**Kick-off: folding camera quadcopter with GPS**

Walkers and travellers want aerial video from something that lives in a day bag. We have made components for other firms' aircraft; this will be our first complete one, at 100,000 a year. The tools must pay back in the first year, and line operators must be able to build it without adjusting anything by hand.

What it has to do:

- Folded, with camera and propellers on, it fits a bag pocket of 210 x 120 x 85 mm.
- Take-off mass is 585 g.
- It hovers for 26 minutes on a charge, at 64 W average from an 11.1 V pack.
- Each rotor can give twice its hover thrust, for wind.
- It unfolds by hand without tools, and the arms stay open in flight.
- The user changes the pack without tools and charges it through USB Micro-B. The plug's grip is 10.6 mm wide.
- The picture stays level and steady while the aircraft rolls 30° either way. The camera looks from 15° above the horizon to straight down.
- It holds position by satellite. Control is on 2.4 GHz and video on 5 GHz, both usable at 1 km in the open.

Loads to design for:

- 4 N of thrust on any rotor in a gust.
- A hand pushing an open arm against its stop with 20 N at the motor.
- A hard landing with 10 N on one landing leg.

It flies in dry weather only, and needs no sealing against rain. The battery's enclosure must be of UL 94 V-0 material.

The cost aim is USD 75 ex works, packed without the hand controller. Processes and suppliers are open. Bring me a layout with the numbers behind it, and say plainly where it falls short.

**Design reasoning**

I start with hover, because it sizes the rotors and they size the rest. At 585 g each rotor lifts 1.43 N. At 64 W, 26 minutes take 27.7 Wh. Cells of 2.5 Ah would hold 11.1 V x 2.5 Ah = 27.8 Wh and leave nothing to land on. So the pack has 2.8 Ah, or 31.1 Wh, and the controller lands the aircraft by itself when a tenth is left. That is still little, so I want the largest propellers that fold into the bag. At 191 mm diameter the ideal power is 1.43^1.5 / √(2 x 1.225 x 0.0287) = 6.5 W a rotor. With blades at 60 %, that is 43 W at the four shafts. The electronics take about 6 W, so motors and drivers must reach 43 / 58 = 74 %. That is possible but tight.

**Four long arms beside a narrow body**

Propellers of 191 mm need arms of about 110 mm from hinge to motor. Laid end to end in one plane, two arms with knuckle and pod take 2 x 127 = 254 mm, and the bag gives 210. Laid side by side in one plane, four pods of 23.6 mm and a 42 mm body come to 136 mm, and the bag gives 120. So I stack them. The front arms hinge high and fold aft, with their undersides at 41 mm above the ground. The rear arms hinge low and fold forward, and their propellers end at 38.1 mm, which leaves 2.9 mm to the front arms, but only 0.4 mm to the front shoulders, whose undersides are at 38.5 mm. The price is an order: front arms open first. The 0.4 mm is too little, as the pin's play alone can lift a rear motor by 0.05 x 113.5 / 11.55 = 0.5 mm. The rear rotors must sit lower before release.

Open, the motors stand 325 mm apart on the diagonal, and front and rear propeller discs clear each other by 20 mm. The front arm is symmetrical, so one mould serves both sides. The rear motor sits 3 mm outboard of its hinge line, because otherwise the folded pod would run into the frame's front corner. That makes the rear arms handed.

The pack is the heaviest lump, with 156 g of cells. Its cells are centred at y = 13 mm, and the four rotors at 14.5 mm, so it nearly balances by itself. It drops in from above, and two sprung latches in its lid hold it. Loading from the tail would cut the wall that ties the rear hinges together. Loading from below would take the belly, which I want for the main board, the video module and its cooling slots. Dry-weather use allows those slots.

The body is an upper shell with the front hinges, a middle frame with the battery's floor and the rear hinges, a belly cover and a nose cover.

**Holding an arm open without a button**

Motor reaction tries to turn an arm about its hinge with up to 0.06 N·m. A locking button on each arm would hold it, at the cost of four more mechanisms. I use two face cams under a coil spring instead. The end ramp rises 1.4 mm in 22°, or 3.65 mm per radian, so the spring's 36 N gives 0.13 N·m before friction. The cams pull the arm home over its last 36° toward either end, and moulded stops take the load there.

The cams are 42CrMo4, metal injection moulded and hardened. At 400,000 pairs a year, milling lobes would not meet the cost aim. The arm's cam carries a steel hub, which is the arm's bearing on a 2.95 mm headed pin. The pin is held by a separate lower cheek plate and, above, by a brass insert.

The hand load is worst at the rear, where the stop bears only about 8 mm from the pin: 20 x 113.5 / 8 = 284 N. The pin sees 264 N over 11.9 mm, so at most 264 x 11.9 / 4 / 2.52 = 312 MPa in its shank, which is easy for class 10.9. Its M2 tip is thinner, and is to be tested. The boss round the upper insert is the poor link. It stands inside the spring's 5.5 mm bore, so it can be only 5.3 mm thick at its root. Half the pin's load, 6.3 mm out, gives 132 x 6.3 / 14.9 = 56 MPa, about where PC-ABS yields.

**Rotors**

I buy 1806 outrunners of 1,200 rpm/V, since winding motors is no business for a first product. Twice hover thrust needs about 133 rev/s and 0.037 N·m, against a peak of 0.06. At that peak a motor draws 7.5 A, and it is rated for 12. All four and the electronics draw 31 A, under a 40 A fuse. That is 11C for the cells. I buy them for 15C, or 42 A, as cells built for 25C hold less in the same 52 g.

The blades fold on the hub and are thrown out by spin. A 2 g blade pulls about 60 N at 133 rev/s, which on a 3.9 x 4.8 mm post is 3 MPa. Hub and blades are PA6-GF30. The blade section runs out to 0.7 mm before its trailing edge, because our moulds don't fill less, and that costs some efficiency.

**A level picture under a shaking nose**

Electronic steadying alone can't look straight down. Three motorised axes would add a motor, a driver and another bracket. The aircraft can turn itself, so I motorise roll and tilt only, and the cost aim settles it. The bought motors are direct drive. With the yoke and camera, some 23 g, 5 mm out of balance, roll needs 1.1 mN·m and has 5 rated. Tilt needs 0.5 and has 3. The drag of the leads comes on top.

The gimbal hangs from the nose's deck on four hollow silicone balls of about 0.2 N/mm each. With 30 g below them it bounces at √(800 / 0.03) / 2π = 26 Hz, while the rotors run at 90 to 133 Hz.

**Plastics, leads and the line**

Shells and arms are injection-moulded PC-ABS. Carbon laminate would be stiffer, but it shields the antennas and needs cutting and bonding. Main walls are 1.2 to 1.4 mm, with 0.6 to 1° of draft. Arms are open underneath, so their moulds need no slides, and covers close them. Each arm's depth follows from its 12 mm motor driver standing on edge. The battery's case and lid are a V-0 grade, welded together by ultrasound. The latches and the button in their openings are of the same grade, the light guide is a clear V-0 polycarbonate, and the plug's socket has a V-0 housing. Acetal latches would slide better, but acetal burns.

Power and throttle leads leave each arm beside the hinge pin, inside the hollow of the lower cheek. All four arm plugs are pinned alike, and the front ones pass through ducts in the frame, so an arm arrives wired and tested. Strip antennas stand in the front legs, away from the body. The GPS patch lies under the nose's roof and the compass in the tail, 100 mm from the battery plug.

Gimbal and nose go onto the shell first. It then lies on its back for the front springs, cams, arms and plates, with the pins drawing each hinge together. The frame, main board and rear arms follow, then the belly. For service, four screws free the belly, and its leads are long enough to lay it alongside. A rear arm then comes out with its plug, cheek screw and pin. For a front arm the frame must come off too, on four more screws, as the plug can't leave the shell otherwise.

**Against the brief**

The changes that I call for are not yet in the model: it still has, for one, the rear stop about 8 mm from the pin.

- Folded size: met, 184 x 106 x 76 mm.
- Mass: to be tested. I estimate 561 g before leads and paint, which leaves them 24 g.
- 26 minutes at 64 W: not shown. The sum gives 31.1 x 0.9 / 64 = 0.437 h, or 26 minutes, with a tenth left to land on but no margin. It is my least certain figure, as it rests on motors and drivers of 74 % and on cells of 3.7 x 2.8 / 0.052 = 199 Wh/kg. The cells' capacity and the time are to be tested; if they fall short, the cells must grow and their mass be saved elsewhere.
- Twice hover thrust: met on torque in gusts, 0.037 against 0.06 N·m, thrust to be tested. In steady wind it exceeds the rated 0.03, so how long a motor can hold it is to be worked out from its heating.
- Unfolding by hand: met, as an arm lets go at about 0.2 N·m, or 2 N at the motor. Arms staying open: met against the motor's reaction, 0.13 against 0.06 N·m; hard turns are to be tested.
- Pack change: met, but the front arms must be open first, as their propellers lie over the lid.
- USB: met on the plug's width, with a mouth 11.4 mm wide; charging is to be tested. The mouth is 5.4 mm high, and whether the grip's height suits it must be worked out with the receptacle, which the model lacks. The pack must be out of the aircraft, as the tail covers the mouth.
- Camera travel: met, 35° of roll each way, and tilt from 20° up to 90° down. Steadiness is to be tested. In a steady backward lean beyond about 15° I expect the mount to touch the frame, so the gap of about 1.8 mm between them must grow.
- Satellite hold and 1 km of radio: to be tested.
- 4 N gust: met as a single load, against a yield of about 55 MPa; repeated gusts are to be tested. The rear arm's neck sees 428 N·mm x 6.0 / 307 = 8 MPa, and the insert's boss about 14 MPa.
- 20 N by hand: missed. The rear insert's boss has no reserve. Before release the rear stop must bear twice as far from the pin, which more than halves the load on the boss; the strength of the stop's wall is to be worked out.
- 10 N on a leg: not shown, even as a steady load. The front arm's neck sees 1,095 N·mm x 7.1 / 506 = 15 MPa. The insert's boss is worse off: 1,162 / 13.5 = 86 N, or 36 MPa at its root, where the sharp corner can double it, past yield. A longer insert must reach beyond that root. The shock of a real landing is to be tested.
- V-0: met by case and lid, and by the latches, button, light guide and socket that fill their openings, provided that the grades bought are rated V-0 at 1 mm, the thickness of the button's flange. How the latches slide in a lid of their own material is to be tested.
- Building without adjustment: no step of the assembly sets or trims anything; a trial build must show that the tolerances allow it.
- Cost: not costed, nor is the tools' payback in the first year; both need quotes before release. The two-axis gimbal, the shared front arm, the slide-free arm moulds and the moulded cams serve it.

design.py (build123d, millimetres) builds the pieces and their assembly, and ends with product, the parts list, where each made piece names the folder of its shop programs. Its other words: bodies: what moves as one, the first standing still; joins: how the copies of a body hold; joints: a tree, each at 0 in the pose drawn; stops: copies that meet at the end of a range; followers: pushed along until they touch; springs: their two ends; cables: drawn only; order: each copy with the way it comes from, and how far; show: about six seconds of the product at work; yearly: how many are made in a year; spec: the ratings, loads, sizes and flows of such a product; drives: what moves each axis; balances: it walks, flies, swims or balances. Part 1 of 4:

FILE: design.py
"""Folding GPS camera quadcopter of the 585 g class, drawn folded. The nose points to -y, the aircraft's left to +x."""
from functools import cache
from math import asin, atan2, cos, degrees, pi, radians, sin, tan
from types import SimpleNamespace

from build123d import *


# Moulding
WALL, THIN_WALL, RIB = 1.4, 1.2, 1.0
DRAFT, DEEP_DRAFT = 1.0, 0.6
PLAY = 0.15
COVE, THIN_COVE, ROOT = WALL / 2, THIN_WALL / 2, 0.4  # inside radii: between walls, and at the root of a rib or boss
SHUT_LEAN = 4.0  # an edge that the parting line climbs leans so far, so that the mould's halves don't gall there

# Thread-forming screws: pilot, depth, clearance hole, counterbore, boss, and the tower round a counterbore
SHELL_SCREW = SimpleNamespace(d=2.0, length=6, head=3.8, high=1.6, pilot=1.6, depth=6.0, clear=2.3, bore=4.2, boss=4.2, tower=6.6)
SMALL_SCREW = SimpleNamespace(d=1.7, length=5, head=3.2, high=1.4, pilot=1.35, depth=4.6, clear=2.0, bore=3.5, boss=3.6, tower=5.7)

# Fuselage: levels
BELLY_Z, BELLY_SEAM_Z, BAY_FLOOR_Z, SEAM_Z, BAY_RIM_Z = 4.0, 10.3, 29.0, 38.5, 66.2
RIDGE_Z, CREASE_X, CREASE_Z, FACET_ANGLE, EAVE_X, EAVE_Z = 74.0, 16.3, 71.5, 47, 20.7, 66.8
# Fuselage: half plans as corners (x, y, radius), at the seam
FLANK_X, BODY_FRONT_Y, NOSE_GAP, FRAME_FRONT_Y = 21.0, -62.4, 0.3, -50.7
TAIL_PLAN, TAIL_CORNER, TAIL_LEAN = [(FLANK_X, 64.7), (16.6, 69.5), (16.6, 87.4), (0, 89.4)], 2.2, 4.5
TAIL_BEVEL_PLAN, TAIL_BEVEL_Z, TAIL_BEVEL_ANGLE = [(26, -70), (26, 62.2), (18.6, 69.6), (18.6, 87.8), (0, 90.3)], 66.0, 41
FRAME_FRONT_PLAN = [(19.3, FRAME_FRONT_Y), (FLANK_X, -45)]
LEDGE_PLAN, LEDGE_Z, LEDGE_BEVEL = [(12, 62), (19.3, 62), (19.3, 85.4), (12, 87.6)], 32.5, 2.2
GUARD_PLAN = [(17.7, -56, 0.5), (19.1, -56, 0.5), (19.1, -49.5), (17.7, -49.5)]
BELLY_PLAN, BELLY_BEVEL, BELLY_BEVEL_Z = [*FRAME_FRONT_PLAN, (FLANK_X, 81.2), (19.3, 82), (19.3, 85.4), (15.4, 89.4), (0, 91.3)], 2.0, 6.5
# Nose: x, z, front y and radius of the ridge, the crease and the eave as they roll down
NOSE_LINES = [(0, RIDGE_Z, -88.0, 14.0), (CREASE_X, CREASE_Z, -83.6, 11.5), (EAVE_X, EAVE_Z, -71.0, 4.5)]
NOSE_FLARE = (0, 0.9, 2.0)
# Battery bay and the seam round the battery's lid
BAY_X, BAY_FRONT_Y, BAY_REAR_Y = FLANK_X - WALL, -40.8, 56.5
LID_FRONT, LID_REAR_Y, LID_X, LID_GAP = [(0, -45.6), (CREASE_X, -45.2), (21.4, -39.8)], 56.7, 20.4, 0.4
BAY_RIBS_Y, BAY_RIB_X, END_RIBS_X, END_RIB_HIGH = (-30, 44), 18.6, 9.0, 0.8
# Front shoulder
SHOULDER_X, SHOULDER_SLOPE, SHOULDER_BEVEL = 39.3, 14, 1.8
SHOULDER_PLAN = [(12, -67.6), (SHOULDER_X, -51.9, 3), (SHOULDER_X, -27.2, 2.5), (27.9, -14.5), (27.9, -8.2, 2.5), (12, 7.6)]
CHEEK_END_Y, ARM_REST_Y, SHOULDER_END_Y = -17.4, -9.0, -2.0
STOP_RELIEF = (-62, -48.85)  # its heading, and the y at which it leaves the shoulder's wall at the seam
FLANK_PAD_Y, FLANK_PAD_Z, FLANK_PAD_OUT = (27, 36), 50.0, 0.6  # the ledge on each flank runs down to the seam
# Rear shoulder
HAUNCH_PLAN = [(16.5, 49), (33, 49, 3.4), (33, 54, 4), (36.2, 58.4, 5), (36.2, 74, 2.8), (16.5, 83.3)]
HAUNCH_Z, HAUNCH_BEVEL, HAUNCH_BEVEL_Z, HAUNCH_SLOT_END_Y = 29.7, 1.8, 27.5, 73.0
# Each lower cheek is located by a spigot round its screw and by a dowel
CHEEK_SPIGOT, DOWEL_D, DOWEL_LONG, DOWEL_BOSS = 1.5, 2.6, 2.8, 4.6
REAR_CHEEK_X, REAR_LEAD_WAY = FLANK_X + 0.5, (51.0, 68.5)
# Inside the fuselage
DECK_Z = 51.4
DECK_PLAN = [(18.2, BODY_FRONT_Y + 1), (18.2, -69, 2), (14, -81, 2)]
DECK_WAYS = [(0, -50.5, 8, 8), (-13.8, -45.3, 7, 4.4), (13.8, -45.3, 7, 4.4)]  # x, y, width and length; each passes a lead with its plug
NOSE_SCREWS, NOSE_PEGS = [(-16.3, -53.2), (16.3, -53.2)], [(-16, -66), (16, -66)]
FRAME_SCREWS = [(x, y, z) for x in (-1, 1) for x, y, z in ((x * 6.4, -45.6, SEAM_Z), (x * 8, 77, 58.0))]
BELLY_SCREWS = [(0, -45.6, 18.0), (-16.3, 8, 14.0), (16.3, 8, 14.0), (0, 84.5, 18.0)]
DAMPERS = [(x, y) for x in (-10.5, 10.5) for y in (-75.5, -58.5)]
FEET, FOOT_D, FOOT_HIGH = [(x, y) for x in (-9, 9) for y in (-35, 70)], 8, 2.0
VENT_PITCH, VENT_ROWS_Y, VENT_WIDE, VENT_LONG = 4.0, (-18, -6, 23, 38), 1.6, 9
FRONT_DUCT, TAIL_DUCT = (13.4, -45.75, 9.2, 7.0), (0, 63.5, 6, 6)  # the front ones pass an arm's plug

# Arms: x runs from the hinge to the motor, z is the height over the floor
FOLD = 120
FRONT = SimpleNamespace(name="front", hinge=(29.0, -34.0), heading=88.6, way=-1, length=109.0, motor_y=0.0, sides=(-6.5, 6.5), knuckle=6.5, step=17.3,
                        bottom=41.0, top=57.7, neck=(43.7, 54.7), pod_top=53.3, spring_top=61.4, cap_seat=1.4, light_z=44.2,
                        cheek_screw=(26.5, -52.5), dowel=(34.2, -48.8), ribs=(90, 180, 270), lead_r=8.4)
REAR = SimpleNamespace(name="rear", hinge=(29.0, 60.5), heading=-90.0, way=1, length=113.5, motor_y=3.0, sides=(-7.2, 4.0), knuckle=7.2, step=12.5,
                       bottom=7.0, top=22.5, neck=(10.6, 20.0), pod_top=15.9, spring_top=28.3, cap_seat=0.4, light_z=8.0,
                       cheek_screw=(25.2, 73.6), dowel=(31.6, 71.2), ribs=(90, 180), lead_r=6.0)
ARM_WALL, ARM_EDGE, ARM_GAP, POD_R, POD_FILLET, RAMP = 1.3, 0.5, 0.3, 11.8, 3.0, (20.5, 14.5)
WELL_DEEP, SEAT_THICK = 3.0, 1.6
COVER_GATE_X, GATE_RELIEF = 55, (4, 0.3)  # the arm's walls leave room for the stub of its cover's gate
CAP_SCREWS, CAP_WEB = [(1.3, -7.2), (1.3, 7.2)], 1.2  # a web ties each boss to the pod's wall
LEG_TOP, LEG_FOOT = (3.3, 11.6, 4.4), (4.3, 10.0, 3.4)  # from, to and half width, measured from the motor's axis
LEG_SPIGOT, LIGHT_X, LIGHT_BOARD, LIGHT_WINDOW = 4.5, -4.3, (7, 9, 0.8), 5.0
LENS_R, LENS_HIGH = 11.2, 1.3
DRIVER_BOARD, DRIVER_FROM, DRIVER_Z, DRIVER_GRIP = (58, 12, 1.0), 27.0, 2.0, 1.2
ANTENNA, LEAD_CLAMP, HOLDER_HALF = (0.6, 2.6, 34), (3.0, 9.5), 1.75

# Hinge detent, measured down from the spring's upper seat
PIN_D, PIN_HEAD_D, PIN_HEAD_HIGH, PIN_LONG, PIN_THREAD, PIN_THREAD_LONG, PIN_SEAT = 2.95, 5.5, 1.5, 15.0, 2.0, 4.0, 21.3
PIN_BORE, CHEEK_BORE, PIN_BOSS, INSERT_D, INSERT_LONG, SHIM_D, SHIM = 3.0, 3.1, 5.2, 3.0, 4.0, 8.0, 0.5
PIN_RUN_OUT, INSERT_MOUTH = 0.6, 0.8  # the insert's plain mouth takes the thread's run-out, so that the pin seats on its shoulder
INSERT_HOLE = INSERT_D - 0.3  # the moulded hole is smaller than the insert's knurl, which melts into its wall
DETENT_SPRING = SimpleNamespace(wire=1.1, outer=7.7, coils=3, free=10.8, fitted=8.4)  # 36 N, and 57 N on the lobes' crest
CAM_D, CAM_POCKET, CAM_FLATS, CAM_THICK, CAM_CUP_HIGH = 9.8, 10.1, 8.0, 1.6, 5.6
CAM_EAR_WIDE, CAM_EAR_R, CAM_EAR_HIGH = 2.2, 6.3, 3.4
CAM_HUB_D, CAM_HUB, CAM_HUB_PRESS, KNUCKLE_TUBE = 5.0, (6.5, 18.05), 0.06, 7.4  # the arm cam's hub is the arm's bearing on the pin
# A lobe's crest, and the angle and fall of its slope and its ramp. An arm lets go at about 0.2 N m, and is pulled home over the last 36 degrees
LOBE_TOP, LOBE_SLOPE, LOBE_RAMP, LOBE_R = 24, (13, 0.4), (22, 1.4), (2.3, 4.8)
LOBE_HIGH = LOBE_SLOPE[1] + LOBE_RAMP[1]
CAM_LIFT = 2 * (LOBE_SLOPE[1] + LOBE_RAMP[1] * (FOLD / 4 - LOBE_TOP / 2 - LOBE_SLOPE[0]) / LOBE_RAMP[0])
CAM_BASE = DETENT_SPRING.fitted + THIN_WALL + 2 * LOBE_HIGH - CAM_LIFT

# Rotor motor, 1806 outrunner, measured up from its seat
BELL_D, BELL_FROM, BELL_SHOULDER, BELL_TOP, BELL_TOP_D, BELL_VENTS, VENT_FLARE = 23.0, 3.3, 12.3, 15.5, 19.0, 8, 10
BELL_CROWN_D = 18.4  # the vents stop at this upright crown, which leaves a wall round the pivots' threads
STATOR_D, STATOR_FROM, STATOR_HIGH, SLOTS, MAGNETS = 18.0, 5.2, 6.0, 12, 14
SHAFT_D, MOTOR_BEARING, MOTOR_BEARINGS_Z, MOTOR_SCREW_R = 2.0, (5.0, 2.5), (0.0, 9.0), 6.0
# Propeller
PIVOT_R, PIVOT_D, ROOT_D, ROOT_HIGH, ROOT_PLAY = 7.5, 4.0, 9.2, 4.8, 0.15
HUB_D, HUB_THICK, HUB_COLUMN, HUB_SCREW_R, HUB_SCREW_SINK, HUB_PLATE_THICK, HUB_WAIST = 17.4, 2.0, 4.6, 6.0, 0.7, 2.6, 6.4
HUB_PLATE_EDGE, HUB_PLATE_DISH = 1.0, (4.2, 0.8)
PIVOT_SEAT, HUB_SCREW_CLEAR = 1.0, 1.8
# Blade sections: distance from the pivot, leading edge, trailing edge, height of the leading edge, pitch angle, thickness
BLADE = [(0, 3.8, -4.0, 0.2, 0, 3.6), (4, 3.7, -4.4, 0.7, 3, 3.1), (8, 3.6, -6.4, 2.0, 16, 2.5), (12, 3.8, -9.8, 3.1, 24, 2.1), (17, 4.3, -13.3, 3.6, 25, 1.9),
         (23, 4.8, -14.7, 3.6, 23, 1.7), (31, 5.2, -13.7, 3.5, 21, 1.6), (42, 5.2, -11.9, 3.4, 18, 1.45), (55, 4.9, -9.9, 3.4, 16, 1.35),
         (68, 4.1, -8.0, 3.4, 15, 1.25), (78, 2.9, -6.6, 3.4, 14, 1.15), (84, 1.5, -5.6, 3.4, 13, 1.1), (87, 0, -4.6, 3.2, 13, 1.0), (88, -1.3, -3.7, 3.0, 13, 0.95)]
BLADE_CAMBER, TRAILING_EDGE = 0.035, 0.3
BLADE_TAIL = 0.7  # the section runs out to the least that the mould fills, and a wedge about 1 long takes it to the edge
# How the folded propellers lie: the hub's angle, and the inner and the outer blade's, from the arm's way back
FOLDED = {("front", 1): (0, -0.5, -7), ("front", -1): (0, -6, -12.5), ("rear", 1): (8, -3.5, 3), ("rear", -1): (8, -3.5, 3)}

# Gimbal: the roll axis runs along y, the tilt axis along x
GIMBAL_Y, GIMBAL_Z, TILT_AS_DRAWN, ROLL_RANGE, TILT_RANGE = -79.6, 20.5, 10, 35, (-20, 90)
CAMERA_WIDE, CAMERA_R, CAMERA_WALL, SNOUT = 22.4, 10.3, 1.1, 11.2
CAMERA_FACE, BEZEL, WINDOW_D, LENS_D = (18.6, 17.2, 3.5), (16.8, 15.4, 2.8, 0.8), 10.0, 9.0
CAMERA_SCREWS, SENSOR_BOARD, SENSOR_Z = [(7.2, 6.3), (-7.2, -6.3)], 11.6, -4.0
COVER_IN_X, COVER_OUT_X, COVER_R, COVER_TAIL, COVER_LONG, COVER_TAPER, COVER_WALL = 11.6, {1: 20.3, -1: 17.8}, 10.2, 8.2, 22.6, 9, 1.0
YOKE_THICK, YOKE_BEND, YOKE_BACK, YOKE_HALF, YOKE_EYE = 1.2, 1.2, 17.8, 5.3, 7.2
YOKE_LEGS_X, YOKE_PEGS = {1: 16.7, -1: COVER_IN_X}, [(10.4, -2.6), (10.4, 2.6)]
PEG_D, DRIVE_SQUARE, DRIVE_LONG, IDLER_BEARING, IDLER_BORE, IDLER_FLANGE = 1.8, 4.0, 2.4, (5.0, 8.0, 2.0), 4.0, (6.6, 0.8)
IDLER_SEAT = IDLER_BEARING[1] / 2 + THIN_WALL
TILT_MOTOR, ROLL_MOTOR, GIMBAL_SCREW_R = (14.5, 5.3), (16.0, 7.5), 4.2
GIMBAL_SCREW = SimpleNamespace(d=1.6, length=3, head=3.2, high=0.5)  # wafer heads, which leave the mount room to swing on its dampers
MOUNT_Y, MOUNT_THICK, MOUNT_Z, MOUNT_HALF, MOUNT_FRONT_Y = GIMBAL_Y + YOKE_BACK + ROLL_MOTOR[1], 1.8, 43.0, 14.2, -80.0
MOUNT_SEAT, TILT_LUG, TILT_STOP = 1.2, (YOKE_EYE + 0.3, YOKE_EYE + 1.3, 2.0), 100  # the lug's radii and length, and the tilt at which it stops
# Each damper gives 0.2 N/mm, so that the gimbal bounces at about 26 Hz, far under the rotors' 90 to 133 Hz
DAMPER_NECK, DAMPER_HEAD, DAMPER_D, DAMPER_BALL_HIGH, DAMPER_WALL = 4.8, 7.0, 8.6, 5.1, 0.5

# Battery: about 102 x 45 x 45 over lid and latch buttons
CASE_X, CASE_Y, CASE_TOP = 18.4, (-40.2, 55.9), 66.6
BUTTON_Y, BUTTON_D, LIGHTS_Y, LIGHT_PITCH, LIGHT_D = -18.8, 11.4, -8.0, 7.6, 2.2
LATCH_Y, LATCH_Z, LATCH_LONG, LATCH_HIGH, LATCH_OUT_X = 5.0, 63.8, 11.0, 5.4, 22.5
HOOK_LONG, HOOK_X, LATCH_TRAVEL, LATCH_SEAT_X, LATCH_IN_X = 2.6, 19.5, 1.3, 13.5, 17.15
LATCH_FLANGE, LATCH_GUIDE, LATCH_PLAY = 18.8, 22.0, 0.1
LATCH_SPRING = SimpleNamespace(wire=0.4, outer=3.0, coils=8, free=10.5, fitted=LATCH_OUT_X - THIN_WALL - LATCH_SEAT_X)  # 4.3 N, and 6.4 N pressed in
CELL, CELL_Y, LID_PAD_Z, BUTTON_FLANGE, BUTTON_TRAVEL = (33, 82, 9), 13.0, 71.6, 1.0, 0.25  # 3.8 above the cells are free for them to swell
PLUG_Y, PLUG, BLADE_PITCH, BLADE_WIDE, SOCKET_SCREW_X, SOCKET_EAR_Z, HEADER_EAR_Z = -35.2, (15.0, 6.0), 3.2, 4.2, 11.0, 35.0, (23.6, 24.8)
BUTTON_COLLAR, BUTTON_FLOAT = (BUTTON_D + 1.2, BUTTON_D + 2), 0.3  # the float keeps the lid from pressing the switch
CELL_PAD, CELL_PAD_Y, USB_MOUTH = (20, 7), 36.5, (11.4, 72.0)  # the mouth takes a Micro-B plug's 10.6 wide grip
THERMISTOR, THERMISTOR_Y = (3.6, 18, 0.5), 8.0
WELD_RIDGE = (0.5, 0.1, 0.4)  # foot, tip and height of the ridge on the case's rim, which melts

# Boards and modules
MAIN_PLAN = [(8.8, -39.5, 1), (8.8, -27, 1), (18.5, -27, 1), (18.5, 4, 1), (13, 4, 1.5), (13, 12, 1.5), (18.5, 12, 1), (18.5, 44, 1)]
MAIN_Z, MAIN_THICK, MAIN_SCREWS = 23.4, 1.2, [(-4.2, -24), (4.2, -24), (-15.5, 27), (15.5, 27)]
PACK_PLAN, PACK_THICK, PACK_SCREWS = [(12, -36, 1), (12, 54.4, 1)], 1.0, [(0, -29.5), (0, 20.5), (0, 42)]
GIMBAL_PLAN, GIMBAL_BOARD_Z, GIMBAL_THICK, GIMBAL_SCREWS = [(13.5, -79, 3), (14, -51, 1)], 56.2, 1.0, [(-4, -76), (4, -61)]
GPS_Y, GPS_Z, GPS_PATCH, GPS_SCREWS = -62.0, 65.5, 25, [(-15.2, -58), (15.2, -58)]
COMPASS_Y, COMPASS_Z, COMPASS_SCREWS = 66.0, 67.0, [(-6, 66), (6, 66)]
VIDEO_Y, VIDEO_Z, VIDEO, VIDEO_SCREWS, CARD_Y = 31.0, 9.8, (35, 34), [(-12, 44), (12, 18)], 24.0
SPREADER, SPREADER_Z, THERMAL_PAD = (31, 33, 0.8), 6.9, (14, 1.1)
BOARD_HOLE, BAROMETER, BAROMETER_FOAM = 2.0, (0, -9.5), (9, 7, 4)
# Where leads end, in each board's own x and y
ARM_PLUGS_X, ARM_PLUG_PITCH, ARM_PLUG_DEEP, ARM_PLUG_LONG, ARM_PLUG_Z = 12.6, 3.0, 8.9, 7.2, 18.4
MODULE_PLUG, SENSOR_PLUG, MODULE_PLUG_Z = (5.0, 2.8, 2.0), (6.0, 2.8, 2.0), 19.3  # JST SH: 4 ways for 5 V, and 5 ways for 3.3 V, so that a sensor's plug fits no 5 V socket
MAIN_PLUGS = {"gps": (-10.5, -7), "gimbal": (11, -7), "video": (0, 4), "compass": (0.5, 40), "antenna": (15.3, 16.4)}
DRIVER_PADS = {"plus": (-25.2, 3.7), "minus": (-25.2, -3.7), "signal": (-25.2, 0), "U": (-1.7, 0), "V": (8.3, 0), "W": (18.3, 0),
               "light plus": (25.2, 2), "light minus": (25.2, -2)}
LIGHT_PADS = {"light plus": (-2, 1.5), "light minus": (-2, -1.5)}
PACK_PADS = {"cells minus": (-8, 2), "cells plus": (8, 2), "minus": (-8, 31), "plus": (8, 19), "first tap": (1.8, 3.4), "second tap": (-1.8, 3.4),
             "thermistor": (-1.8, 11), "thermistor return": (1.8, 11)}
GIMBAL_PLUGS = {"roll": (-9.1, -55.4), "tilt": (0.95, -55.4), "main": (9.9, -54.4), "camera": (5.6, -74.9)}


# Sketches. A plan is a list of corners (x, y) or (x, y, radius).
def slope(angle):
    return tan(radians(angle))


def flipped(plan, x=1, y=1):
    return [(x * c[0], y * c[1], *c[2:]) for c in plan]


def both_sides(half):
    return [*half, *(c for c in flipped(half, -1)[::-1] if c[0])]


def oblong(x0, x1, y0, y1, radius=0):
    return [(x0, y0, radius), (x1, y0, radius), (x1, y1, radius), (x0, y1, radius)]


def centred(x, y, wide, long, radius=0):
    return oblong(x - wide / 2, x + wide / 2, y - long / 2, y + long / 2, radius)


def turned(plan, angle, x=0, y=0):
    c, s = cos(radians(angle)), sin(radians(angle))
    return [(x + p[0] * c - p[1] * s, y + p[0] * s + p[1] * c, *p[2:]) for p in plan]


def corners_of(plan):
    """Each corner with its radius, the ways in and out, and the angle by which the outline turns there, counter-clockwise."""
    if sum(a[0] * b[1] - a[1] * b[0] for a, b in zip(plan, plan[1:] + plan[:1])) < 0:
        plan = plan[::-1]
    for before, here, after in zip(plan[-1:] + plan[:-1], plan, plan[1:] + plan[:1]):
        at = Vector(*here[:2])
        into, out = (at - Vector(*before[:2])).normalized(), (Vector(*after[:2]) - at).normalized()
        yield at, here[2] if len(here) > 2 else 0, into, out, atan2(into.cross(out).Z, into.dot(out))


def inset(plan, by):
    moved = []
    for at, radius, into, out, turn in corners_of(plan):
        at += Vector(-into.Y - out.Y, into.X + out.X) * (by / (1 + cos(turn)))
        moved.append((at.X, at.Y, radius and max(radius - by * (1 if turn > 0 else -1), 0.2)))
    return moved


def outline(plan, z=0):
    """The face inside a plan, at height z."""
    bends = []
    for at, radius, into, out, turn in corners_of(plan):
        at, reach = at + Vector(0, 0, z), radius * tan(abs(turn) / 2)
        start, end, middle = at - into * reach, at + out * reach, None
        if radius:
            middle = at + (out - into).normalized() * (radius / cos(turn / 2) - radius)
        if bends and radius and bends[-1][3] == round(radius / turn * abs(turn), 6) and (bends[-1][2] - start).length < 1e-6:
            bends[-1][1:3] = start, end
        else:
            bends.append([start, middle, end, round(radius / turn * abs(turn), 6)])
    edges = []
    for (start, middle, end, _), after in zip(bends, bends[1:] + bends[:1]):
        if middle:
            edges.append(Edge.make_three_point_arc(start, middle, end))
        if (after[0] - end).length > 1e-6:
            edges.append(Edge.make_line(end, after[0]))
    return Face(Wire(edges))


def eye(x, y, radius, low, high, blend):
    """The corners of a round end about (x, y) on a bar that comes from -x between y = low and y = high."""
    below, above = (asin(min((h + blend) / (radius + blend), 1)) for h in (y - low, high - y))
    steps = [-pi + below + k * (2 * pi - below - above) / 3 for k in range(4)]
    far = radius / cos((steps[1] - steps[0]) / 2)
    ring = [(x + far * cos((a + b) / 2), y + far * sin((a + b) / 2), radius) for a, b in zip(steps, steps[1:])]
    throat = lambda angle, side, half: [(x - (radius - half * sin(angle)) / cos(angle), side, blend)] if angle < pi / 2 - 1e-6 else []
    return throat(below, low, y - low) + ring + throat(above, high, high - y)


def rib_plan(thick, high):
    """A rib that stands out toward +y from a wall at y = 0, with a radius at its root."""
    toe = thick / 2 + COVE + 0.05
    return both_sides([(toe, -0.5), (toe, 0), (thick / 2, 0, COVE), (thick / 2, high)])


def disc(x, y, d, z=0):
    return Face(Wire([Edge.make_circle(d / 2, Plane((x, y, z)))]))


# Features. Each has its size at z0 and narrows by the draft toward z1.
def pad(plan, z0, z1, draft=DRAFT, mode=Mode.ADD, on=Plane.XY):
    block = extrude(outline(plan, z0), amount=abs(z1 - z0), dir=(0, 0, z1 - z0), mode=Mode.PRIVATE).solid()
    if draft:
        sides = [face for face in block.faces() if abs(face.normal_at().Z) < 0.5]
        block = block.draft(sides, Plane((0, 0, z0), z_dir=(0, 0, z1 - z0)), draft)
    add(on * block, mode=mode)


def pocket(plan, z0, z1, draft=DRAFT):
    pad(plan, z0, z1, draft, Mode.SUBTRACT)


def coved(plan, z0, z1, draft=DRAFT, radius=COVE, mode=Mode.SUBTRACT):
    """A pocket whose floor, at z1, meets its sides in a radius."""
    with BuildPart() as room:
        pad(plan, z0, z1, draft)
        fillet(room.edges().group_by(Axis.Z)[-1 if z1 > z0 else 0], radius)
    add(room.part, mode=mode)


def creases(part, least=25):
    """The edges at which two faces of a part meet at more than that angle."""
    beside = {}
    for face in part.faces():
        for edge in face.edges():
            beside.setdefault(edge, []).append(face)
    return [edge for edge, faces in beside.items() if len(faces) == 2 and faces[0].normal_at(edge @ 0.5).get_angle(faces[1].normal_at(edge @ 0.5)) > least]


def round_root(radius=ROOT, where=lambda middle: True):
    """Rounds the edges in which the last feature meets what was there."""
    fillet([edge for edge in edges(Select.NEW) if where(edge @ 0.5)], radius)


def bevelled(plan, z0, z1, z2, bevel, mode=Mode.ADD):
    """A drafted block from z0 to z1, bevelled from there to z2."""
    with BuildPart() as block:
        pad(plan, z0, z1, DEEP_DRAFT)
        pad(inset(plan, abs(z1 - z0) * slope(DEEP_DRAFT)), z1, z2, degrees(atan2(bevel, abs(z2 - z1))))
    add(block.part, mode=mode)


def post(x, y, d, z0, z1, draft=DRAFT, mode=Mode.ADD):
    end = d - 2 * abs(z1 - z0) * slope(draft)
    with Locations(Plane((x, y, z0), x_dir=(0.6, 0.8, 0), z_dir=(0, 0, z1 - z0))):
        if draft:
            Cone(d / 2, end / 2, abs(z1 - z0), align=(None, None, Align.MIN), mode=mode)
        else:
            Cylinder(d / 2, abs(z1 - z0), align=(None, None, Align.MIN), mode=mode)


def bore(x, y, d, z0, z1, draft=0):
    post(x, y, d, z0, z1, draft, Mode.SUBTRACT)


def coved_bore(x, y, d, z0, z1, draft=DRAFT):
    with BuildPart() as room:
        post(x, y, d, z0, z1, draft)
        fillet(room.edges().group_by(Axis.Z)[-1 if z1 > z0 else 0], COVE)
    add(room.part, mode=Mode.SUBTRACT)


def along_x(section, x0, x1, mode=Mode.ADD):
    """Extrudes a section of corners (y, z)."""
    extrude(Plane.YZ.offset(x0) * outline(section), amount=x1 - x0, dir=(1, 0, 0), mode=mode)


def along_y(section, y0, y1, mode=Mode.ADD):
    """Extrudes a section of corners (x, z)."""
    extrude(Plane.XZ.offset(-y0) * outline(section), amount=y1 - y0, dir=(0, 1, 0), mode=mode)


def turn_about_z(section, mode=Mode.ADD):
    """Revolves a section of corners (radius, z)."""
    revolve(Plane.XZ * outline(section), Axis.Z, mode=mode)


def screw_boss(screw, x, y, tip, root, mode=Mode.ADD):
    post(x, y, screw.boss, tip, root, -DEEP_DRAFT, mode)


def standing(x, y, d, tip, floor, draft=DEEP_DRAFT, mode=Mode.ADD):
    """A post on a level floor, with a radius at its root."""
    foot, under = d / 2 + abs(tip - floor) * slope(draft), floor + (0.1 if floor > tip else -0.1)
    section = [(0, tip), (d / 2, tip), (foot, floor, ROOT), (foot + ROOT + 0.05, floor), (foot + ROOT + 0.05, under), (0, under)]
    add(Pos(x, y) * Rot(0, 0, 53) * revolve(Plane.XZ * outline(section), Axis.Z, mode=Mode.PRIVATE), mode=mode)


def pilot_hole(screw, x, y, tip, way, depth=None):
    bore(x, y, screw.pilot, tip - 0.1 * way, tip + (depth or screw.depth) * way, DEEP_DRAFT)


def screw_seat(screw, x, y, mouth, seat, through):
    """A counterbore from the mouth to where the head bears, and the clearance hole beyond."""
    bore(x, y, screw.bore, seat, mouth, -DEEP_DRAFT)
    bore(x, y, screw.clear, seat, through)


def arm_points(arm, plan, angle=0, side=1):
    """Corners given along an arm, as they lie in the aircraft when the arm is opened by the angle."""
    return flipped(turned(plan, arm.heading + arm.way * angle, *arm.hinge), side)


def arm_side(arm, which, z):
    """Where the arm's drafted side lies at height z."""
    return arm.sides[which] + (z - arm.bottom) * slope(DRAFT) * (-1 if which else 1)


# Fuselage
def roof_section(wall=0):
    return inset(both_sides([(0, RIDGE_Z), (CREASE_X, CREASE_Z), (CREASE_X + 8, CREASE_Z - 8 * slope(FACET_ANGLE)), (CREASE_X + 8, 0)]), wall)


def nose_seam(z):
    """Where the shell's flank ends toward the nose, at height z. The seam leans, as both moulds part along it."""
    return BODY_FRONT_Y + 0.3 - (BAY_RIM_Z - z) * slope(SHUT_LEAN)


def leaning(y, top, rim, way):
    """A section (y, z) from the rim to the top, which runs on toward the way. Its end at y spreads toward the rim by the shut-off's lean."""
    return [(y - way * (top - rim) * slope(SHUT_LEAN), rim), (y, top), (y + way * 30, top), (y + way * 30, rim)]


def tailed_block(front_plan, z0, z1, wall=0):
    """A length of the fuselage, or the room inside it: its flanks have the mould's draft, and the tail's end leans forward."""
    seam = Plane.XY.offset(SEAM_Z)
    block = extrude(outline(inset(both_sides([*front_plan, *TAIL_PLAN]), wall), z0), amount=z1 - z0, dir=(0, 0, 1), mode=Mode.PRIVATE).solid()
    block = block.draft([face for face in block.faces() if abs(face.normal_at().Z) < 0.5 and face.normal_at().Y < 0.9], seam, DEEP_DRAFT)
    block = block.draft([face for face in block.faces() if face.normal_at().Y > 0.9], seam, TAIL_LEAN)
    corners = [edge for edge in block.edges() if abs((edge % 0.5).Z) > 0.9 and edge.center().Y > 80 and abs(edge.center().X) > 1]
    add(block.fillet(TAIL_CORNER - wall, corners))


@cache
def hull(wall=0):
    """The upper fuselage without its shoulders, or the room inside it."""
    with BuildPart() as body:
        tailed_block([(FLANK_X, nose_seam(SEAM_Z) - 1)], SEAM_Z, RIDGE_Z + 1, wall)
        if not wall:  # a radius in the corner of the tail's waist
            fillet([edge for edge in edges() if abs(edge.center().Y - TAIL_PLAN[1][1]) < 0.5 and abs((edge % 0.5).Z) > 0.9], COVE)
        along_x([(nose_seam(z) + wall, z) for z in (SEAM_Z, RIDGE_Z + 1)] + [(-80, RIDGE_Z + 1), (-80, SEAM_Z)], -30, 30, Mode.SUBTRACT)
        along_y(roof_section(wall), -100, 100, Mode.INTERSECT)
        spread = wall / cos(radians(TAIL_BEVEL_ANGLE)) - (TAIL_BEVEL_Z - BAY_FLOOR_Z) * slope(TAIL_BEVEL_ANGLE)
        pad(inset(both_sides(TAIL_BEVEL_PLAN), spread), BAY_FLOOR_Z, RIDGE_Z + 1, TAIL_BEVEL_ANGLE, Mode.INTERSECT)
    return body.part


@cache
def shoulder(wall=0):
    """The left front shoulder with its sloping, bevelled top, or the room inside it."""
    tilt, deep = radians(SHOULDER_SLOPE), 4.5
    top = Plane((EAVE_X, 0, BAY_RIM_Z), x_dir=(cos(tilt), 0, -sin(tilt)), z_dir=(sin(tilt), 0, cos(tilt)))
    rim = inset(SHOULDER_PLAN, SHOULDER_BEVEL + (BAY_RIM_Z - SEAM_Z) * slope(DEEP_DRAFT) + wall * slope(22.5))
    crown = [((x - EAVE_X) / cos(tilt), y, r) for x, y, r in rim]
    with BuildPart() as above:
        extrude(top * outline(oblong(-30, 40, -90, 30), -wall - deep), amount=20)
        pad(crown, -wall, -wall - deep - 0.5, -45, Mode.SUBTRACT, top)
    with BuildPart() as block:
        pad(inset(SHOULDER_PLAN, wall), SEAM_Z, BAY_RIM_Z + 4, DEEP_DRAFT)
        add(above.part, mode=Mode.SUBTRACT)
        inner = FLANK_X + 0.1 if wall else BAY_X + 0.5
        pad(oblong(inner, 60, BODY_FRONT_Y + 0.1, 20), SEAM_Z, RIDGE_Z, DEEP_DRAFT, Mode.INTERSECT)
        if wall:
            fillet([edge for edge in block.edges() if edge.bounding_box().max.X < inner + 0.5 and edge.center().Z > SEAM_Z + 1], COVE)
        else:  # the parting line climbs the end of the wall behind the arm
            along_x(leaning(SHOULDER_END_Y, FRONT.top + ARM_GAP, SEAM_Z, -1), FLANK_X - 0.3, FLANK_X + 1)
    return block.part


def detent_keys(arm, wide, reach, radius=0):
    return arm_points(arm, centred(0, 0, wide, 2 * reach, radius), FOLD / 2)


def detent_pocket(arm, side, mouth):
    """The pocket for spring and cam in an upper cheek, with keyways, and the boss for the pin's insert."""
    x, y = side * arm.hinge[0], arm.hinge[1]
    tip = arm.spring_top - PIN_SEAT + PIN_LONG
    coved_bore(x, y, CAM_POCKET + 2 * (arm.spring_top - mouth + 0.1) * slope(DEEP_DRAFT), mouth - 0.1, arm.spring_top, DEEP_DRAFT)
    pocket(flipped(detent_keys(arm, CAM_EAR_WIDE + 0.1, CAM_EAR_R + 0.5, ROOT), side), arm.spring_top - 1, mouth - 0.1, -DEEP_DRAFT)
    post(x, y, PIN_BOSS, tip, arm.spring_top + 0.1, -DEEP_DRAFT)
    bore(x, y, INSERT_HOLE, tip - 0.1, tip + INSERT_LONG + 1.2)


def cheek_top(arm):
    return arm.neck[0] - ARM_GAP


def cheek_locators(arm, side):
    """The dowel and the spigot under an upper cheek's bosses, and the screw's pilot."""
    top, ((x, y), dowel) = cheek_top(arm), flipped([arm.cheek_screw, arm.dowel], side)
    post(*dowel, DOWEL_D, top + 0.1, top - DOWEL_LONG + 0.4, DEEP_DRAFT)
    post(*dowel, DOWEL_D - 0.1, top - DOWEL_LONG + 0.4, top - DOWEL_LONG, 40)
    if arm is REAR:
        standing(x, y, SHELL_SCREW.boss, top - CHEEK_SPIGOT, HAUNCH_Z - WALL)
    pilot_hole(SHELL_SCREW, x, y, top - CHEEK_SPIGOT, 1, 12)


def front_stop_line():
    """Two points on the front face of the open front arm, at the seam's level."""
    y = arm_side(FRONT, 0, SEAM_Z)
    return arm_points(FRONT, [(0, y), (25, y)], FOLD)


@cache
def make_upper_shell():
    cheek_z, plate_top = FRONT.neck[1] + ARM_GAP, cheek_top(FRONT)
    stop_from, stop_to = front_stop_line()
    stop_rib = arm_points(FRONT, oblong(9, 20, FRONT.sides[0] - 1.7, FRONT.sides[0] - 0.1), FOLD)
    rest_x = arm_points(FRONT, [(ARM_REST_Y - FRONT.hinge[1], arm_side(FRONT, 1, SEAM_Z))])[0][0]
    with BuildPart() as hollow:
        add(shoulder(WALL))
        with BuildPart(mode=Mode.SUBTRACT):  # the rib that the folded arm rests on
            pad(turned(rib_plan(THIN_WALL, 5), -90, FLANK_X + 0.1, ARM_REST_Y), SEAM_Z, RIDGE_Z, -DEEP_DRAFT)
            pad(oblong(0, rest_x, CHEEK_END_Y, 0), SEAM_Z, RIDGE_Z, -DRAFT, Mode.INTERSECT)
        with BuildPart(mode=Mode.SUBTRACT):  # the tube round the detent, with a lug round each keyway
            post(*FRONT.hinge, CAM_POCKET + 2 * ARM_WALL, cheek_z, RIDGE_Z, -DEEP_DRAFT)
            pad(detent_keys(FRONT, CAM_EAR_WIDE + 2.4, CAM_EAR_R + 1.7, 1), cheek_z, RIDGE_Z, -DEEP_DRAFT)
            round_root(COVE, lambda middle: cheek_z + 1 < middle.Z < RIDGE_Z - 1)
        round_root()
        with BuildPart(mode=Mode.SUBTRACT):  # ribs tie it to the flank and to the shoulder's wall
            pad(turned(rib_plan(RIB, 3), -90, FLANK_X + 0.1, FRONT.hinge[1]), SEAM_Z, RIDGE_Z, -DEEP_DRAFT)
            pad(oblong(FRONT.hinge[0], SHOULDER_X, FRONT.hinge[1] - RIB / 2, FRONT.hinge[1] + RIB / 2), cheek_z, RIDGE_Z, -DEEP_DRAFT)
            pocket(oblong(0, 50, -50, 0), SEAM_Z, cheek_z + 1, 0)
        pad(stop_rib, plate_top, RIDGE_Z, -DEEP_DRAFT, Mode.SUBTRACT)
        # The bosses that the lower cheek is screwed and dowelled to
        screw_boss(SHELL_SCREW, *FRONT.cheek_screw, plate_top - CHEEK_SPIGOT, RIDGE_Z, Mode.SUBTRACT)
        round_root()
        post(*FRONT.dowel, DOWEL_BOSS - 1, plate_top, RIDGE_Z, -DEEP_DRAFT, Mode.SUBTRACT)
    with BuildPart() as slot:  # where the arm swings, and the step that it lies under
        pad([stop_from, stop_to, (55, CHEEK_END_Y + 1), (FLANK_X + 0.2, CHEEK_END_Y + 1), (FLANK_X + 0.2, stop_from[1])], SEAM_Z, cheek_z)
        with BuildPart():
            past_rest = [(FLANK_X + 0.2, ARM_REST_Y + 1.7), (rest_x + 0.8, ARM_REST_Y + 1.7), (rest_x + 0.8, CHEEK_END_Y - 5)]
            pad([*past_rest, (45, CHEEK_END_Y - 5), (45, 6), (FLANK_X + 0.2, 6)], SEAM_Z, FRONT.top + ARM_GAP)
            along_x(leaning(CHEEK_END_Y + 0.2, FRONT.top + ARM_GAP, SEAM_Z, 1), 0, 50, Mode.INTERSECT)
        # The stop's outer edge leans more than its face, as the parting line climbs it
        pad(turned(oblong(-3, 3, 0, 3), STOP_RELIEF[0], SHOULDER_X, STOP_RELIEF[1]), SEAM_Z, cheek_z, 1.5 * DRAFT)
    with BuildPart() as shell:
        add(hull())
        add([shoulder(), mirror(shoulder(), Plane.YZ, mode=Mode.PRIVATE)])
        coved(oblong(-50, 50, -80, LID_REAR_Y + LID_GAP + (RIDGE_Z + 2 - BAY_RIM_Z) * slope(DRAFT)), RIDGE_Z + 2, BAY_RIM_Z, radius=ROOT)
        for cut in (hollow.part, slot.part):
            add([cut, mirror(cut, Plane.YZ, mode=Mode.PRIVATE)], mode=Mode.SUBTRACT)
        add(tail_room(), mode=Mode.SUBTRACT)
        add(bay_room(), mode=Mode.SUBTRACT)
        # The nose's deck carries the gimbal, its driver and the nose cover
        add(under_deck(), mode=Mode.SUBTRACT)
        coved(oblong(-BAY_X + 0.3, BAY_X - 0.3, -80, BAY_FRONT_Y - WALL + 0.1, 1), BAY_RIM_Z, DECK_Z + WALL, DEEP_DRAFT)
        deck = both_sides(DECK_PLAN)
        pad(deck, DECK_Z, DECK_Z + WALL)
        for way in DECK_WAYS:
            pocket(centred(*way, 1), DECK_Z - 0.1, DECK_Z + WALL + 0.1, 3)
        for x, y in DAMPERS:
            bore(x, y, DAMPER_NECK, DECK_Z - 1, DECK_Z + 2)
        for x, y in NOSE_SCREWS + NOSE_PEGS:
            bore(x, y, SMALL_SCREW.clear, DECK_Z - 1, DECK_Z + 2)
        for x, y in GIMBAL_SCREWS:
            standing(x, y, SMALL_SCREW.boss, GIMBAL_BOARD_Z, DECK_Z + WALL)
            pilot_hole(SMALL_SCREW, x, y, GIMBAL_BOARD_Z, -1, 6)
        for x, y, z in FRAME_SCREWS:
            if y < 0:
                standing(x, y, SHELL_SCREW.boss, z, DECK_Z)
            pilot_hole(SHELL_SCREW, x, y, z, 1, 10)
        for x, y in COMPASS_SCREWS:
            pilot_hole(SMALL_SCREW, x, y, COMPASS_Z, 1)
        for side in (1, -1):
            pad(flipped(oblong(FLANK_X - 0.8, FLANK_X + FLANK_PAD_OUT, *FLANK_PAD_Y, 0.4), side), SEAM_Z, FLANK_PAD_Z, DEEP_DRAFT)
            detent_pocket(FRONT, side, cheek_z)
            cheek_locators(FRONT, side)
            pocket(flipped(oblong(BAY_X - 1, FLANK_X + 1, FRONT_DUCT[1] - 3.4, FRONT_DUCT[1] + 3.3), side), SEAM_Z, plate_top + 1, 2)
            pocket(flipped(centred(FLANK_X - 1, LATCH_Y, 5, LATCH_LONG + 0.6), side), LATCH_Z - LATCH_HIGH / 2 - 0.3, BAY_RIM_Z + 1, -SHUT_LEAN)
    return shell.part


def under_deck():
    """Its sides lean, as the parting line climbs their front ends."""
    mouth = FLANK_X - THIN_WALL + 0.1
    with BuildPart() as room:
        pad(oblong(-30, 30, -80, BAY_FRONT_Y - WALL), SEAM_Z, DECK_Z, DEEP_DRAFT)
        along_y(both_sides([(mouth, SEAM_Z), (mouth - (RIDGE_Z - SEAM_Z) * slope(SHUT_LEAN), RIDGE_Z)]), -90, 0, Mode.INTERSECT)
        fillet([edge for edge in room.edges() if edge.center().Z > SEAM_Z + 1], COVE)
    return room.part


def tail_room():
    with BuildPart() as room:
        add(hull(WALL))
        pad(oblong(-30, 30, BAY_REAR_Y + WALL + 0.2, 100), SEAM_Z, RIDGE_Z, DEEP_DRAFT, Mode.INTERSECT)
        waist_from, waist_to = (corner[1] for corner in TAIL_PLAN[:2])
        fillet([edge for edge in creases(room.part) if edge.center().Z > SEAM_Z + 1 and not waist_from + 0.3 < edge.center().Y < waist_to + 0.5], COVE)
        for x, y, z in FRAME_SCREWS:
            if y > 0:
                screw_boss(SHELL_SCREW, x, y, z, RIDGE_Z, Mode.SUBTRACT)
                round_root()
        for x, y in COMPASS_SCREWS:
            screw_boss(SMALL_SCREW, x, y, COMPASS_Z, RIDGE_Z, Mode.SUBTRACT)
            round_root()
    return room.part


def bay_room():
    """The battery's well in the upper shell, with guide ribs, and the ledges that the latches catch under."""
    with BuildPart() as room:
        pad(oblong(-BAY_X, BAY_X, BAY_FRONT_Y, BAY_REAR_Y, 1.5), SEAM_Z, BAY_RIM_Z + 1, DEEP_DRAFT)
        for side in (1, -1):
            for y in BAY_RIBS_Y:
                pad(flipped(oblong(BAY_RIB_X, FLANK_X, y - 0.8, y + 0.8), side), BAY_RIM_Z + 1, SEAM_Z, DEEP_DRAFT, Mode.SUBTRACT)
            reach = LATCH_LONG / 2 + HOOK_LONG + 0.4
            pad(flipped(oblong(BAY_X - 2, HOOK_X + 0.2, LATCH_Y - reach, LATCH_Y + reach), side), LATCH_Z, SEAM_Z, -DEEP_DRAFT)
            pad(flipped(oblong(BAY_RIB_X, FLANK_X, LATCH_Y - reach - 0.5, LATCH_Y + reach + 0.5), side), BAY_RIM_Z + 1, LATCH_Z, DEEP_DRAFT, Mode.SUBTRACT)
    return room.part


def nose(wall=0):
    """The four facets of the roof, rolled down over the nose."""
    sections = []
    roof = sorted(c for c in roof_section(wall) if c[0] > -0.01 and c[1] > EAVE_Z)
    for k, (x, z, y, radius) in enumerate(NOSE_LINES):
        x, z = roof[k][:2] if k < 2 else (x - wall, z - wall * slope(45 - FACET_ANGLE / 2))
        y += wall * (1, 0.9, 0.2)[k]
        flare, bottom = radians(NOSE_FLARE[k]), SEAM_Z - 2 - z - wall
        profile = outline([(y + bottom * slope(DEEP_DRAFT + 0.2), bottom), (-30 + wall, bottom), (-30 + wall, 0), (y, 0, radius - wall * 0.8)])
        for side in (1, -1) if k else (1,):
            sections.append((side * x, Plane((side * x, 0, z), x_dir=(0, 1, 0), z_dir=(cos(flare), 0, side * sin(flare))) * profile))
    return Solid.make_loft([face.outer_wire() for _, face in sorted(sections, key=lambda s: s[0])], ruled=True)


def before_the_lid(gap):
    return inset(both_sides([*LID_FRONT, (30, LID_FRONT[-1][1]), (30, -120)]), gap)


@cache
def make_nose_cover():
    bosses = [*((x, y, GPS_Z) for x, y in GPS_SCREWS), *((x, y, DECK_Z + WALL) for x, y in NOSE_SCREWS + NOSE_PEGS)]
    with BuildPart() as room:
        add(nose(WALL))
        fillet([edge for edge in creases(room.part) if abs(abs(edge.center().X) - CREASE_X) < WALL and edge.center().Y < -40 and edge.center().Z > SEAM_Z], 2 * COVE)
        pocket(oblong(-30, 30, LID_FRONT[0][1] - LID_GAP - WALL, 0), SEAM_Z - 5, RIDGE_Z, -DRAFT / 1.5)
        round_root(COVE, lambda middle: middle.Z > EAVE_Z)
        for x, y, tip in bosses:
            screw_boss(SMALL_SCREW, x, y, tip, RIDGE_Z, Mode.SUBTRACT)
            round_root()
    with BuildPart() as rebate:  # behind the skirt, only the roof lies on the shell
        along_x([(nose_seam(z) - NOSE_GAP, z) for z in (SEAM_Z, BAY_RIM_Z + 0.1)] + [(0, BAY_RIM_Z + 0.1), (0, SEAM_Z)], -30, 30)
        for x, y, tip in bosses:
            screw_boss(SMALL_SCREW, x, y, tip, RIDGE_Z, Mode.SUBTRACT)
    with BuildPart() as cover:
        add(nose())
        pad(before_the_lid(LID_GAP - (BAY_RIM_Z - SEAM_Z) * slope(DRAFT)), SEAM_Z, RIDGE_Z + 1, DRAFT, Mode.INTERSECT)
        add(room.part, mode=Mode.SUBTRACT)
        add(rebate.part, mode=Mode.SUBTRACT)
        for x, y in NOSE_SCREWS:
            pilot_hole(SMALL_SCREW, x, y, DECK_Z + WALL, 1, 9)
        for x, y in NOSE_PEGS:
            post(x, y, PEG_D, DECK_Z + WALL + 0.1, DECK_Z - 0.4, 3)
        for x, y in GPS_SCREWS:
            pilot_hole(SMALL_SCREW, x, y, GPS_Z, 1)
    return cover.part


def cheek_plate_plan():
    """Flush with the shoulder beside the slot, and inside its walls ahead of it."""
    (x0, y0), (x1, y1) = front_stop_line()
    on_stop = lambda x: (x, y0 + (x - x0) * (y1 - y0) / (x1 - x0) + 0.3)
    inside = inset(SHOULDER_PLAN, WALL + PLAY + 0.1)
    (ax, ay, _), (bx, by, _) = inside[:2]
    (cx, cy, _), (dx, dy) = SHOULDER_PLAN[2:4]
    inner, outer = FLANK_X + 0.4, SHOULDER_X - 0.1
    return [(inner, ay + (inner - ax) * (by - ay) / (bx - ax), 0.5), (bx, by, 1.5), on_stop(bx), on_stop(outer), (outer, cy, 2.5),
            (cx + (CHEEK_END_Y - 0.2 - cy) * (dx - cx) / (dy - cy), CHEEK_END_Y - 0.2, 1), (inner, CHEEK_END_Y - 0.2, 0.5)]


def cheek_fittings(arm, underside):
    """The bosses of a lower cheek: the shim lies on one and the pin's head in it."""
    top, seat = cheek_top(arm), arm.spring_top - PIN_SEAT
    post(*arm.hinge, SHIM_D + 0.3, arm.neck[0] - SHIM, underside + 0.5, -DRAFT)
    post(*arm.cheek_screw, SHELL_SCREW.tower, top, underside + 0.5, -DRAFT)
    post(*arm.dowel, DOWEL_BOSS, top, underside + 0.5, -DRAFT)
    bore(*arm.hinge, PIN_HEAD_D + 0.4, seat, underside - 0.1, -DRAFT)
    bore(*arm.hinge, CHEEK_BORE, seat - 0.1, arm.neck[0])
    bore(*arm.cheek_screw, SHELL_SCREW.boss + 0.08, top - CHEEK_SPIGOT, top + 0.1, -DRAFT)
    screw_seat(SHELL_SCREW, *arm.cheek_screw, underside - 0.1, top - CHEEK_SPIGOT - WALL, top)
    bore(*arm.dowel, DOWEL_D + 0.08, top + 0.1, top - DOWEL_LONG - 0.3, DEEP_DRAFT)


@cache
def make_left_cheek_plate():
    plan, top = cheek_plate_plan(), cheek_top(FRONT)
    room = inset([*plan[:2], (plan[2][0], plan[2][1] + 2), (plan[3][0], plan[3][1] + 5), *plan[4:]], THIN_WALL)
    with BuildPart() as plate:
        pad(plan, top, SEAM_Z)
        pocket(room, top, SEAM_Z + WALL)
        pocket(oblong(FLANK_X - 1, FLANK_X + 2.5, FRONT_DUCT[1] - 2.8, CHEEK_END_Y - 3), SEAM_Z + WALL, top + 0.1, -DRAFT)  # the leads' way in
        cheek_fittings(FRONT, SEAM_Z)
    return plate.part


def make_right_cheek_plate():
    return mirror(make_left_cheek_plate(), Plane.YZ)

@cache
def make_left_rear_cheek_plate():
    (x0, y0, _), (x1, y1) = HAUNCH_PLAN[-2:]
    inner = REAR_CHEEK_X + (HAUNCH_BEVEL_Z - BELLY_SEAM_Z) * slope(DEEP_DRAFT)
    plan = at_rim([(inner, HAUNCH_PLAN[0][1], 0.8), *HAUNCH_PLAN[1:-1], (inner, y0 + (inner - x0) * (y1 - y0) / (x1 - x0), 0.8)], HAUNCH_BEVEL_Z)
    with BuildPart() as plate:
        bevelled(plan, BELLY_SEAM_Z, BELLY_Z + 0.5, BELLY_Z, 0.5)
        pocket(inset(plan, THIN_WALL), BELLY_SEAM_Z, BELLY_Z + WALL)
        pocket(oblong(REAR_CHEEK_X - 1, REAR_CHEEK_X + 2.5, *REAR_LEAD_WAY), BELLY_Z + WALL, BELLY_SEAM_Z + 0.1, -DRAFT)  # the leads' way in
        cheek_fittings(REAR, BELLY_Z)
    return plate.part


def make_right_rear_cheek_plate():
    return mirror(make_left_rear_cheek_plate(), Plane.YZ)


def at_rim(plan, z=SEAM_Z):
    """A plan of the middle frame as it lies at the lower rim."""
    return inset(plan, (BELLY_SEAM_Z - z) * slope(DEEP_DRAFT))


def frame_rooms():
    """All that the core leaves free under the middle frame."""
    cheek_z, front, outer = REAR.neck[1] + ARM_GAP, REAR.hinge[1] + 7.8, 32.9
    (x0, y0, _), (x1, y1, _) = inset(at_rim(HAUNCH_PLAN, HAUNCH_BEVEL_Z), WALL)[-2:]
    on_wall = lambda x: y0 + (x - x0) * (y1 - y0) / (x1 - x0)
    with BuildPart() as haunch:
        coved([(10, front, 1), (outer, front, 1), (outer, on_wall(outer), 1), (10, on_wall(10), 1)], BELLY_SEAM_Z, HAUNCH_Z - WALL, DEEP_DRAFT, mode=Mode.ADD)
        coved(oblong(FLANK_X + 0.8, 31.2, HAUNCH_PLAN[0][1] + WALL, REAR.hinge[1] - 7.2, 1), cheek_z - 1, HAUNCH_Z - WALL, mode=Mode.ADD)
        beside_pocket = [(FLANK_X + 0.8, REAR.hinge[1] + 2.4, 0.9), (27.6, REAR.hinge[1] + 6.7, 0.9), (FLANK_X + 0.8, REAR.hinge[1] + 6.7, 0.9)]
        coved(beside_pocket, cheek_z - 1, HAUNCH_Z - WALL - 1, radius=THIN_COVE, mode=Mode.ADD)
        standing(*REAR.dowel, DOWEL_BOSS - 1, cheek_top(REAR), HAUNCH_Z - WALL, mode=Mode.SUBTRACT)
    with BuildPart() as rooms:
        tailed_block([(*FRAME_FRONT_PLAN[0], WALL + 1.2), *FRAME_FRONT_PLAN[1:]], BELLY_SEAM_Z, SEAM_Z - WALL, WALL)
        with BuildPart(mode=Mode.SUBTRACT) as bay:
            pad(oblong(-30, 30, BAY_FRONT_Y - WALL, BAY_REAR_Y + WALL), SEAM_Z, BAY_FLOOR_Z - WALL, DEEP_DRAFT)
            fillet(bay.edges().filter_by(Axis.X).group_by(Axis.Z)[0], COVE + WALL)
        fillet([edge for edge in creases(rooms.part, 60) if edge.center().Z > BELLY_SEAM_Z + 1], COVE)
        add([haunch.part, mirror(haunch.part, Plane.YZ, mode=Mode.PRIVATE)])
        x, y, z = BELLY_SCREWS[0]  # webs tie the long front boss to the walls before and behind it
        pad(oblong(x - WALL, x + WALL, FRAME_FRONT_Y, y), z + 0.5, SEAM_Z, -DEEP_DRAFT, Mode.SUBTRACT)
        round_root(ROOT, lambda middle: middle.Z > z + 1 and abs(middle.X) > RIB)
        pad(oblong(x - RIB, x + RIB, y, BAY_FRONT_Y), BAY_FLOOR_Z + 1, SEAM_Z, -DEEP_DRAFT, Mode.SUBTRACT)
        round_root(ROOT, lambda middle: middle.Y > y + 0.5 and abs(middle.X) > RIB / 2)
        x, y, z = BELLY_SCREWS[-1]  # and the long rear one to the tail's wall
        pad(oblong(x - RIB / 2, x + RIB / 2, y, y + 8), z + 0.5, SEAM_Z, -DEEP_DRAFT, Mode.SUBTRACT)
        round_root(ROOT, lambda middle: middle.Z > z + 1 and abs(middle.X) > RIB / 4)
        for x, y, z in BELLY_SCREWS:
            standing(x, y, SHELL_SCREW.boss, z, (BAY_FLOOR_Z if x else SEAM_Z) - WALL, mode=Mode.SUBTRACT)
        for x, y in MAIN_SCREWS:
            standing(x, y, SMALL_SCREW.boss, MAIN_Z, BAY_FLOOR_Z - WALL, mode=Mode.SUBTRACT)
        for side in (1, -1):
            standing(side * SOCKET_SCREW_X, PLUG_Y, SMALL_SCREW.boss, HEADER_EAR_Z[1], BAY_FLOOR_Z - WALL, mode=Mode.SUBTRACT)
    return rooms.part


@cache
def make_middle_frame():
    cheek_z = REAR.neck[1] + ARM_GAP
    y = arm_side(REAR, 1, BELLY_SEAM_Z)
    stop_from, stop_to = arm_points(REAR, [(6.6, y), (9.2, y)], FOLD)
    with BuildPart() as slot:  # where the arm swings
        pad([(FLANK_X + 0.45, 46), (42, 46), (42, HAUNCH_SLOT_END_Y + 2), (HAUNCH_PLAN[3][0] + 0.3, HAUNCH_SLOT_END_Y), stop_to, stop_from,
             (REAR.hinge[0] + 3.2, REAR.hinge[1] + 8.2), (FLANK_X + 0.45, REAR.hinge[1] + 8.2)], BELLY_SEAM_Z, cheek_z)
        fillet(slot.edges().group_by(Axis.Z)[-1].sort_by(Axis.X)[0], ROOT)
    rest_x = REAR.hinge[0] + arm_side(REAR, 0, BELLY_SEAM_Z)
    haunch_front = HAUNCH_PLAN[0][1] - (HAUNCH_BEVEL_Z - cheek_z) * slope(DEEP_DRAFT)
    with BuildPart() as frame:
        tailed_block(FRAME_FRONT_PLAN, BELLY_SEAM_Z, SEAM_Z)
        for side in (1, -1):
            bevelled(flipped(at_rim(LEDGE_PLAN, LEDGE_Z), side), BELLY_SEAM_Z, LEDGE_Z - LEDGE_BEVEL, LEDGE_Z, LEDGE_BEVEL)
            bevelled(flipped(at_rim(HAUNCH_PLAN, HAUNCH_BEVEL_Z), side), BELLY_SEAM_Z, HAUNCH_BEVEL_Z, HAUNCH_Z, HAUNCH_BEVEL)
            round_root(THIN_COVE, lambda middle: middle.Z > BELLY_SEAM_Z + 1)
            # The parting line climbs the front end of the slot's wall
            along_x(leaning(haunch_front, cheek_z, BELLY_SEAM_Z, 1), side * (FLANK_X - 0.5), side * (FLANK_X + 2))
            pad(flipped(GUARD_PLAN, side), SEAM_Z - 0.5, BELLY_SEAM_Z, -DEEP_DRAFT)
            round_root(COVE, lambda middle: abs(middle.X) < GUARD_PLAN[0][0] + 0.1)
            pad(flipped(oblong(BAY_X + 1, rest_x, 28, 34), side), BELLY_SEAM_Z, REAR.top - 4)
            # Tongues that locate the upper shell
            pad(flipped(oblong(TAIL_PLAN[1][0] - WALL - 0.1 - RIB, TAIL_PLAN[1][0] - WALL - 0.1, 72, 80), side), SEAM_Z - 0.1, SEAM_Z + 1.5, 3)
            pad(flipped(oblong(2, 5, BAY_FRONT_Y - WALL - 0.1 - RIB, BAY_FRONT_Y - WALL - 0.1), side), SEAM_Z - 0.1, SEAM_Z + 1.5, 3)
        coved(oblong(-BAY_X, BAY_X, BAY_FRONT_Y, BAY_REAR_Y, 1.5), SEAM_Z, BAY_FLOOR_Z, DEEP_DRAFT)
        for side in (1, -1):
            for y in BAY_RIBS_Y:
                pad(flipped(oblong(BAY_RIB_X - 0.3, BAY_X + 0.5, y - 0.5, y + 0.5), side), BAY_FLOOR_Z - 0.1, SEAM_Z - 2, DRAFT)
            for y in (BAY_FRONT_Y, BAY_REAR_Y):  # these hold the pack fore and aft, so that its plug doesn't
                pad(centred(side * END_RIBS_X, y, RIB, 2 * END_RIB_HIGH + 0.1), BAY_FLOOR_Z - 0.1, SEAM_Z - 2, DEEP_DRAFT)
        for x, y, z in FRAME_SCREWS:
            if z > SEAM_Z:
                standing(x, y, SHELL_SCREW.tower, z, SEAM_Z)
        add(frame_rooms(), mode=Mode.SUBTRACT)
        add([slot.part, mirror(slot.part, Plane.YZ, mode=Mode.PRIVATE)], mode=Mode.SUBTRACT)
        for side in (1, -1):
            detent_pocket(REAR, side, cheek_z)
            cheek_locators(REAR, side)
            pocket(flipped(centred(*FRONT_DUCT, 0.5), side), SEAM_Z - WALL - COVE, SEAM_Z + 0.1)
            pilot_hole(SMALL_SCREW, side * SOCKET_SCREW_X, PLUG_Y, HEADER_EAR_Z[1], 1)
        pocket(centred(*TAIL_DUCT, 1), SEAM_Z - WALL - 0.1, SEAM_Z + 0.1, 3)
        pocket(centred(0, PLUG_Y, PLUG[0] + 0.6, PLUG[1] + 0.6, 0.5), BAY_FLOOR_Z - WALL - 0.1, BAY_FLOOR_Z + 0.1, 3)
        pocket(centred(-FLANK_X + 0.5, CARD_Y, 4, 13), BELLY_SEAM_Z, VIDEO_Z + 3, 3)
        for x, y, z in FRAME_SCREWS:
            if z > SEAM_Z:
                screw_seat(SHELL_SCREW, x, y, SEAM_Z - WALL - 0.1, z - WALL, z + 0.1)
            else:
                bore(x, y, SHELL_SCREW.clear, z - WALL - 0.1, z + 0.1)
        for x, y, z in BELLY_SCREWS:
            pilot_hole(SHELL_SCREW, x, y, z, 1, 11)
        for x, y in MAIN_SCREWS:
            pilot_hole(SMALL_SCREW, x, y, MAIN_Z, 1, 4.4)
    return frame.part
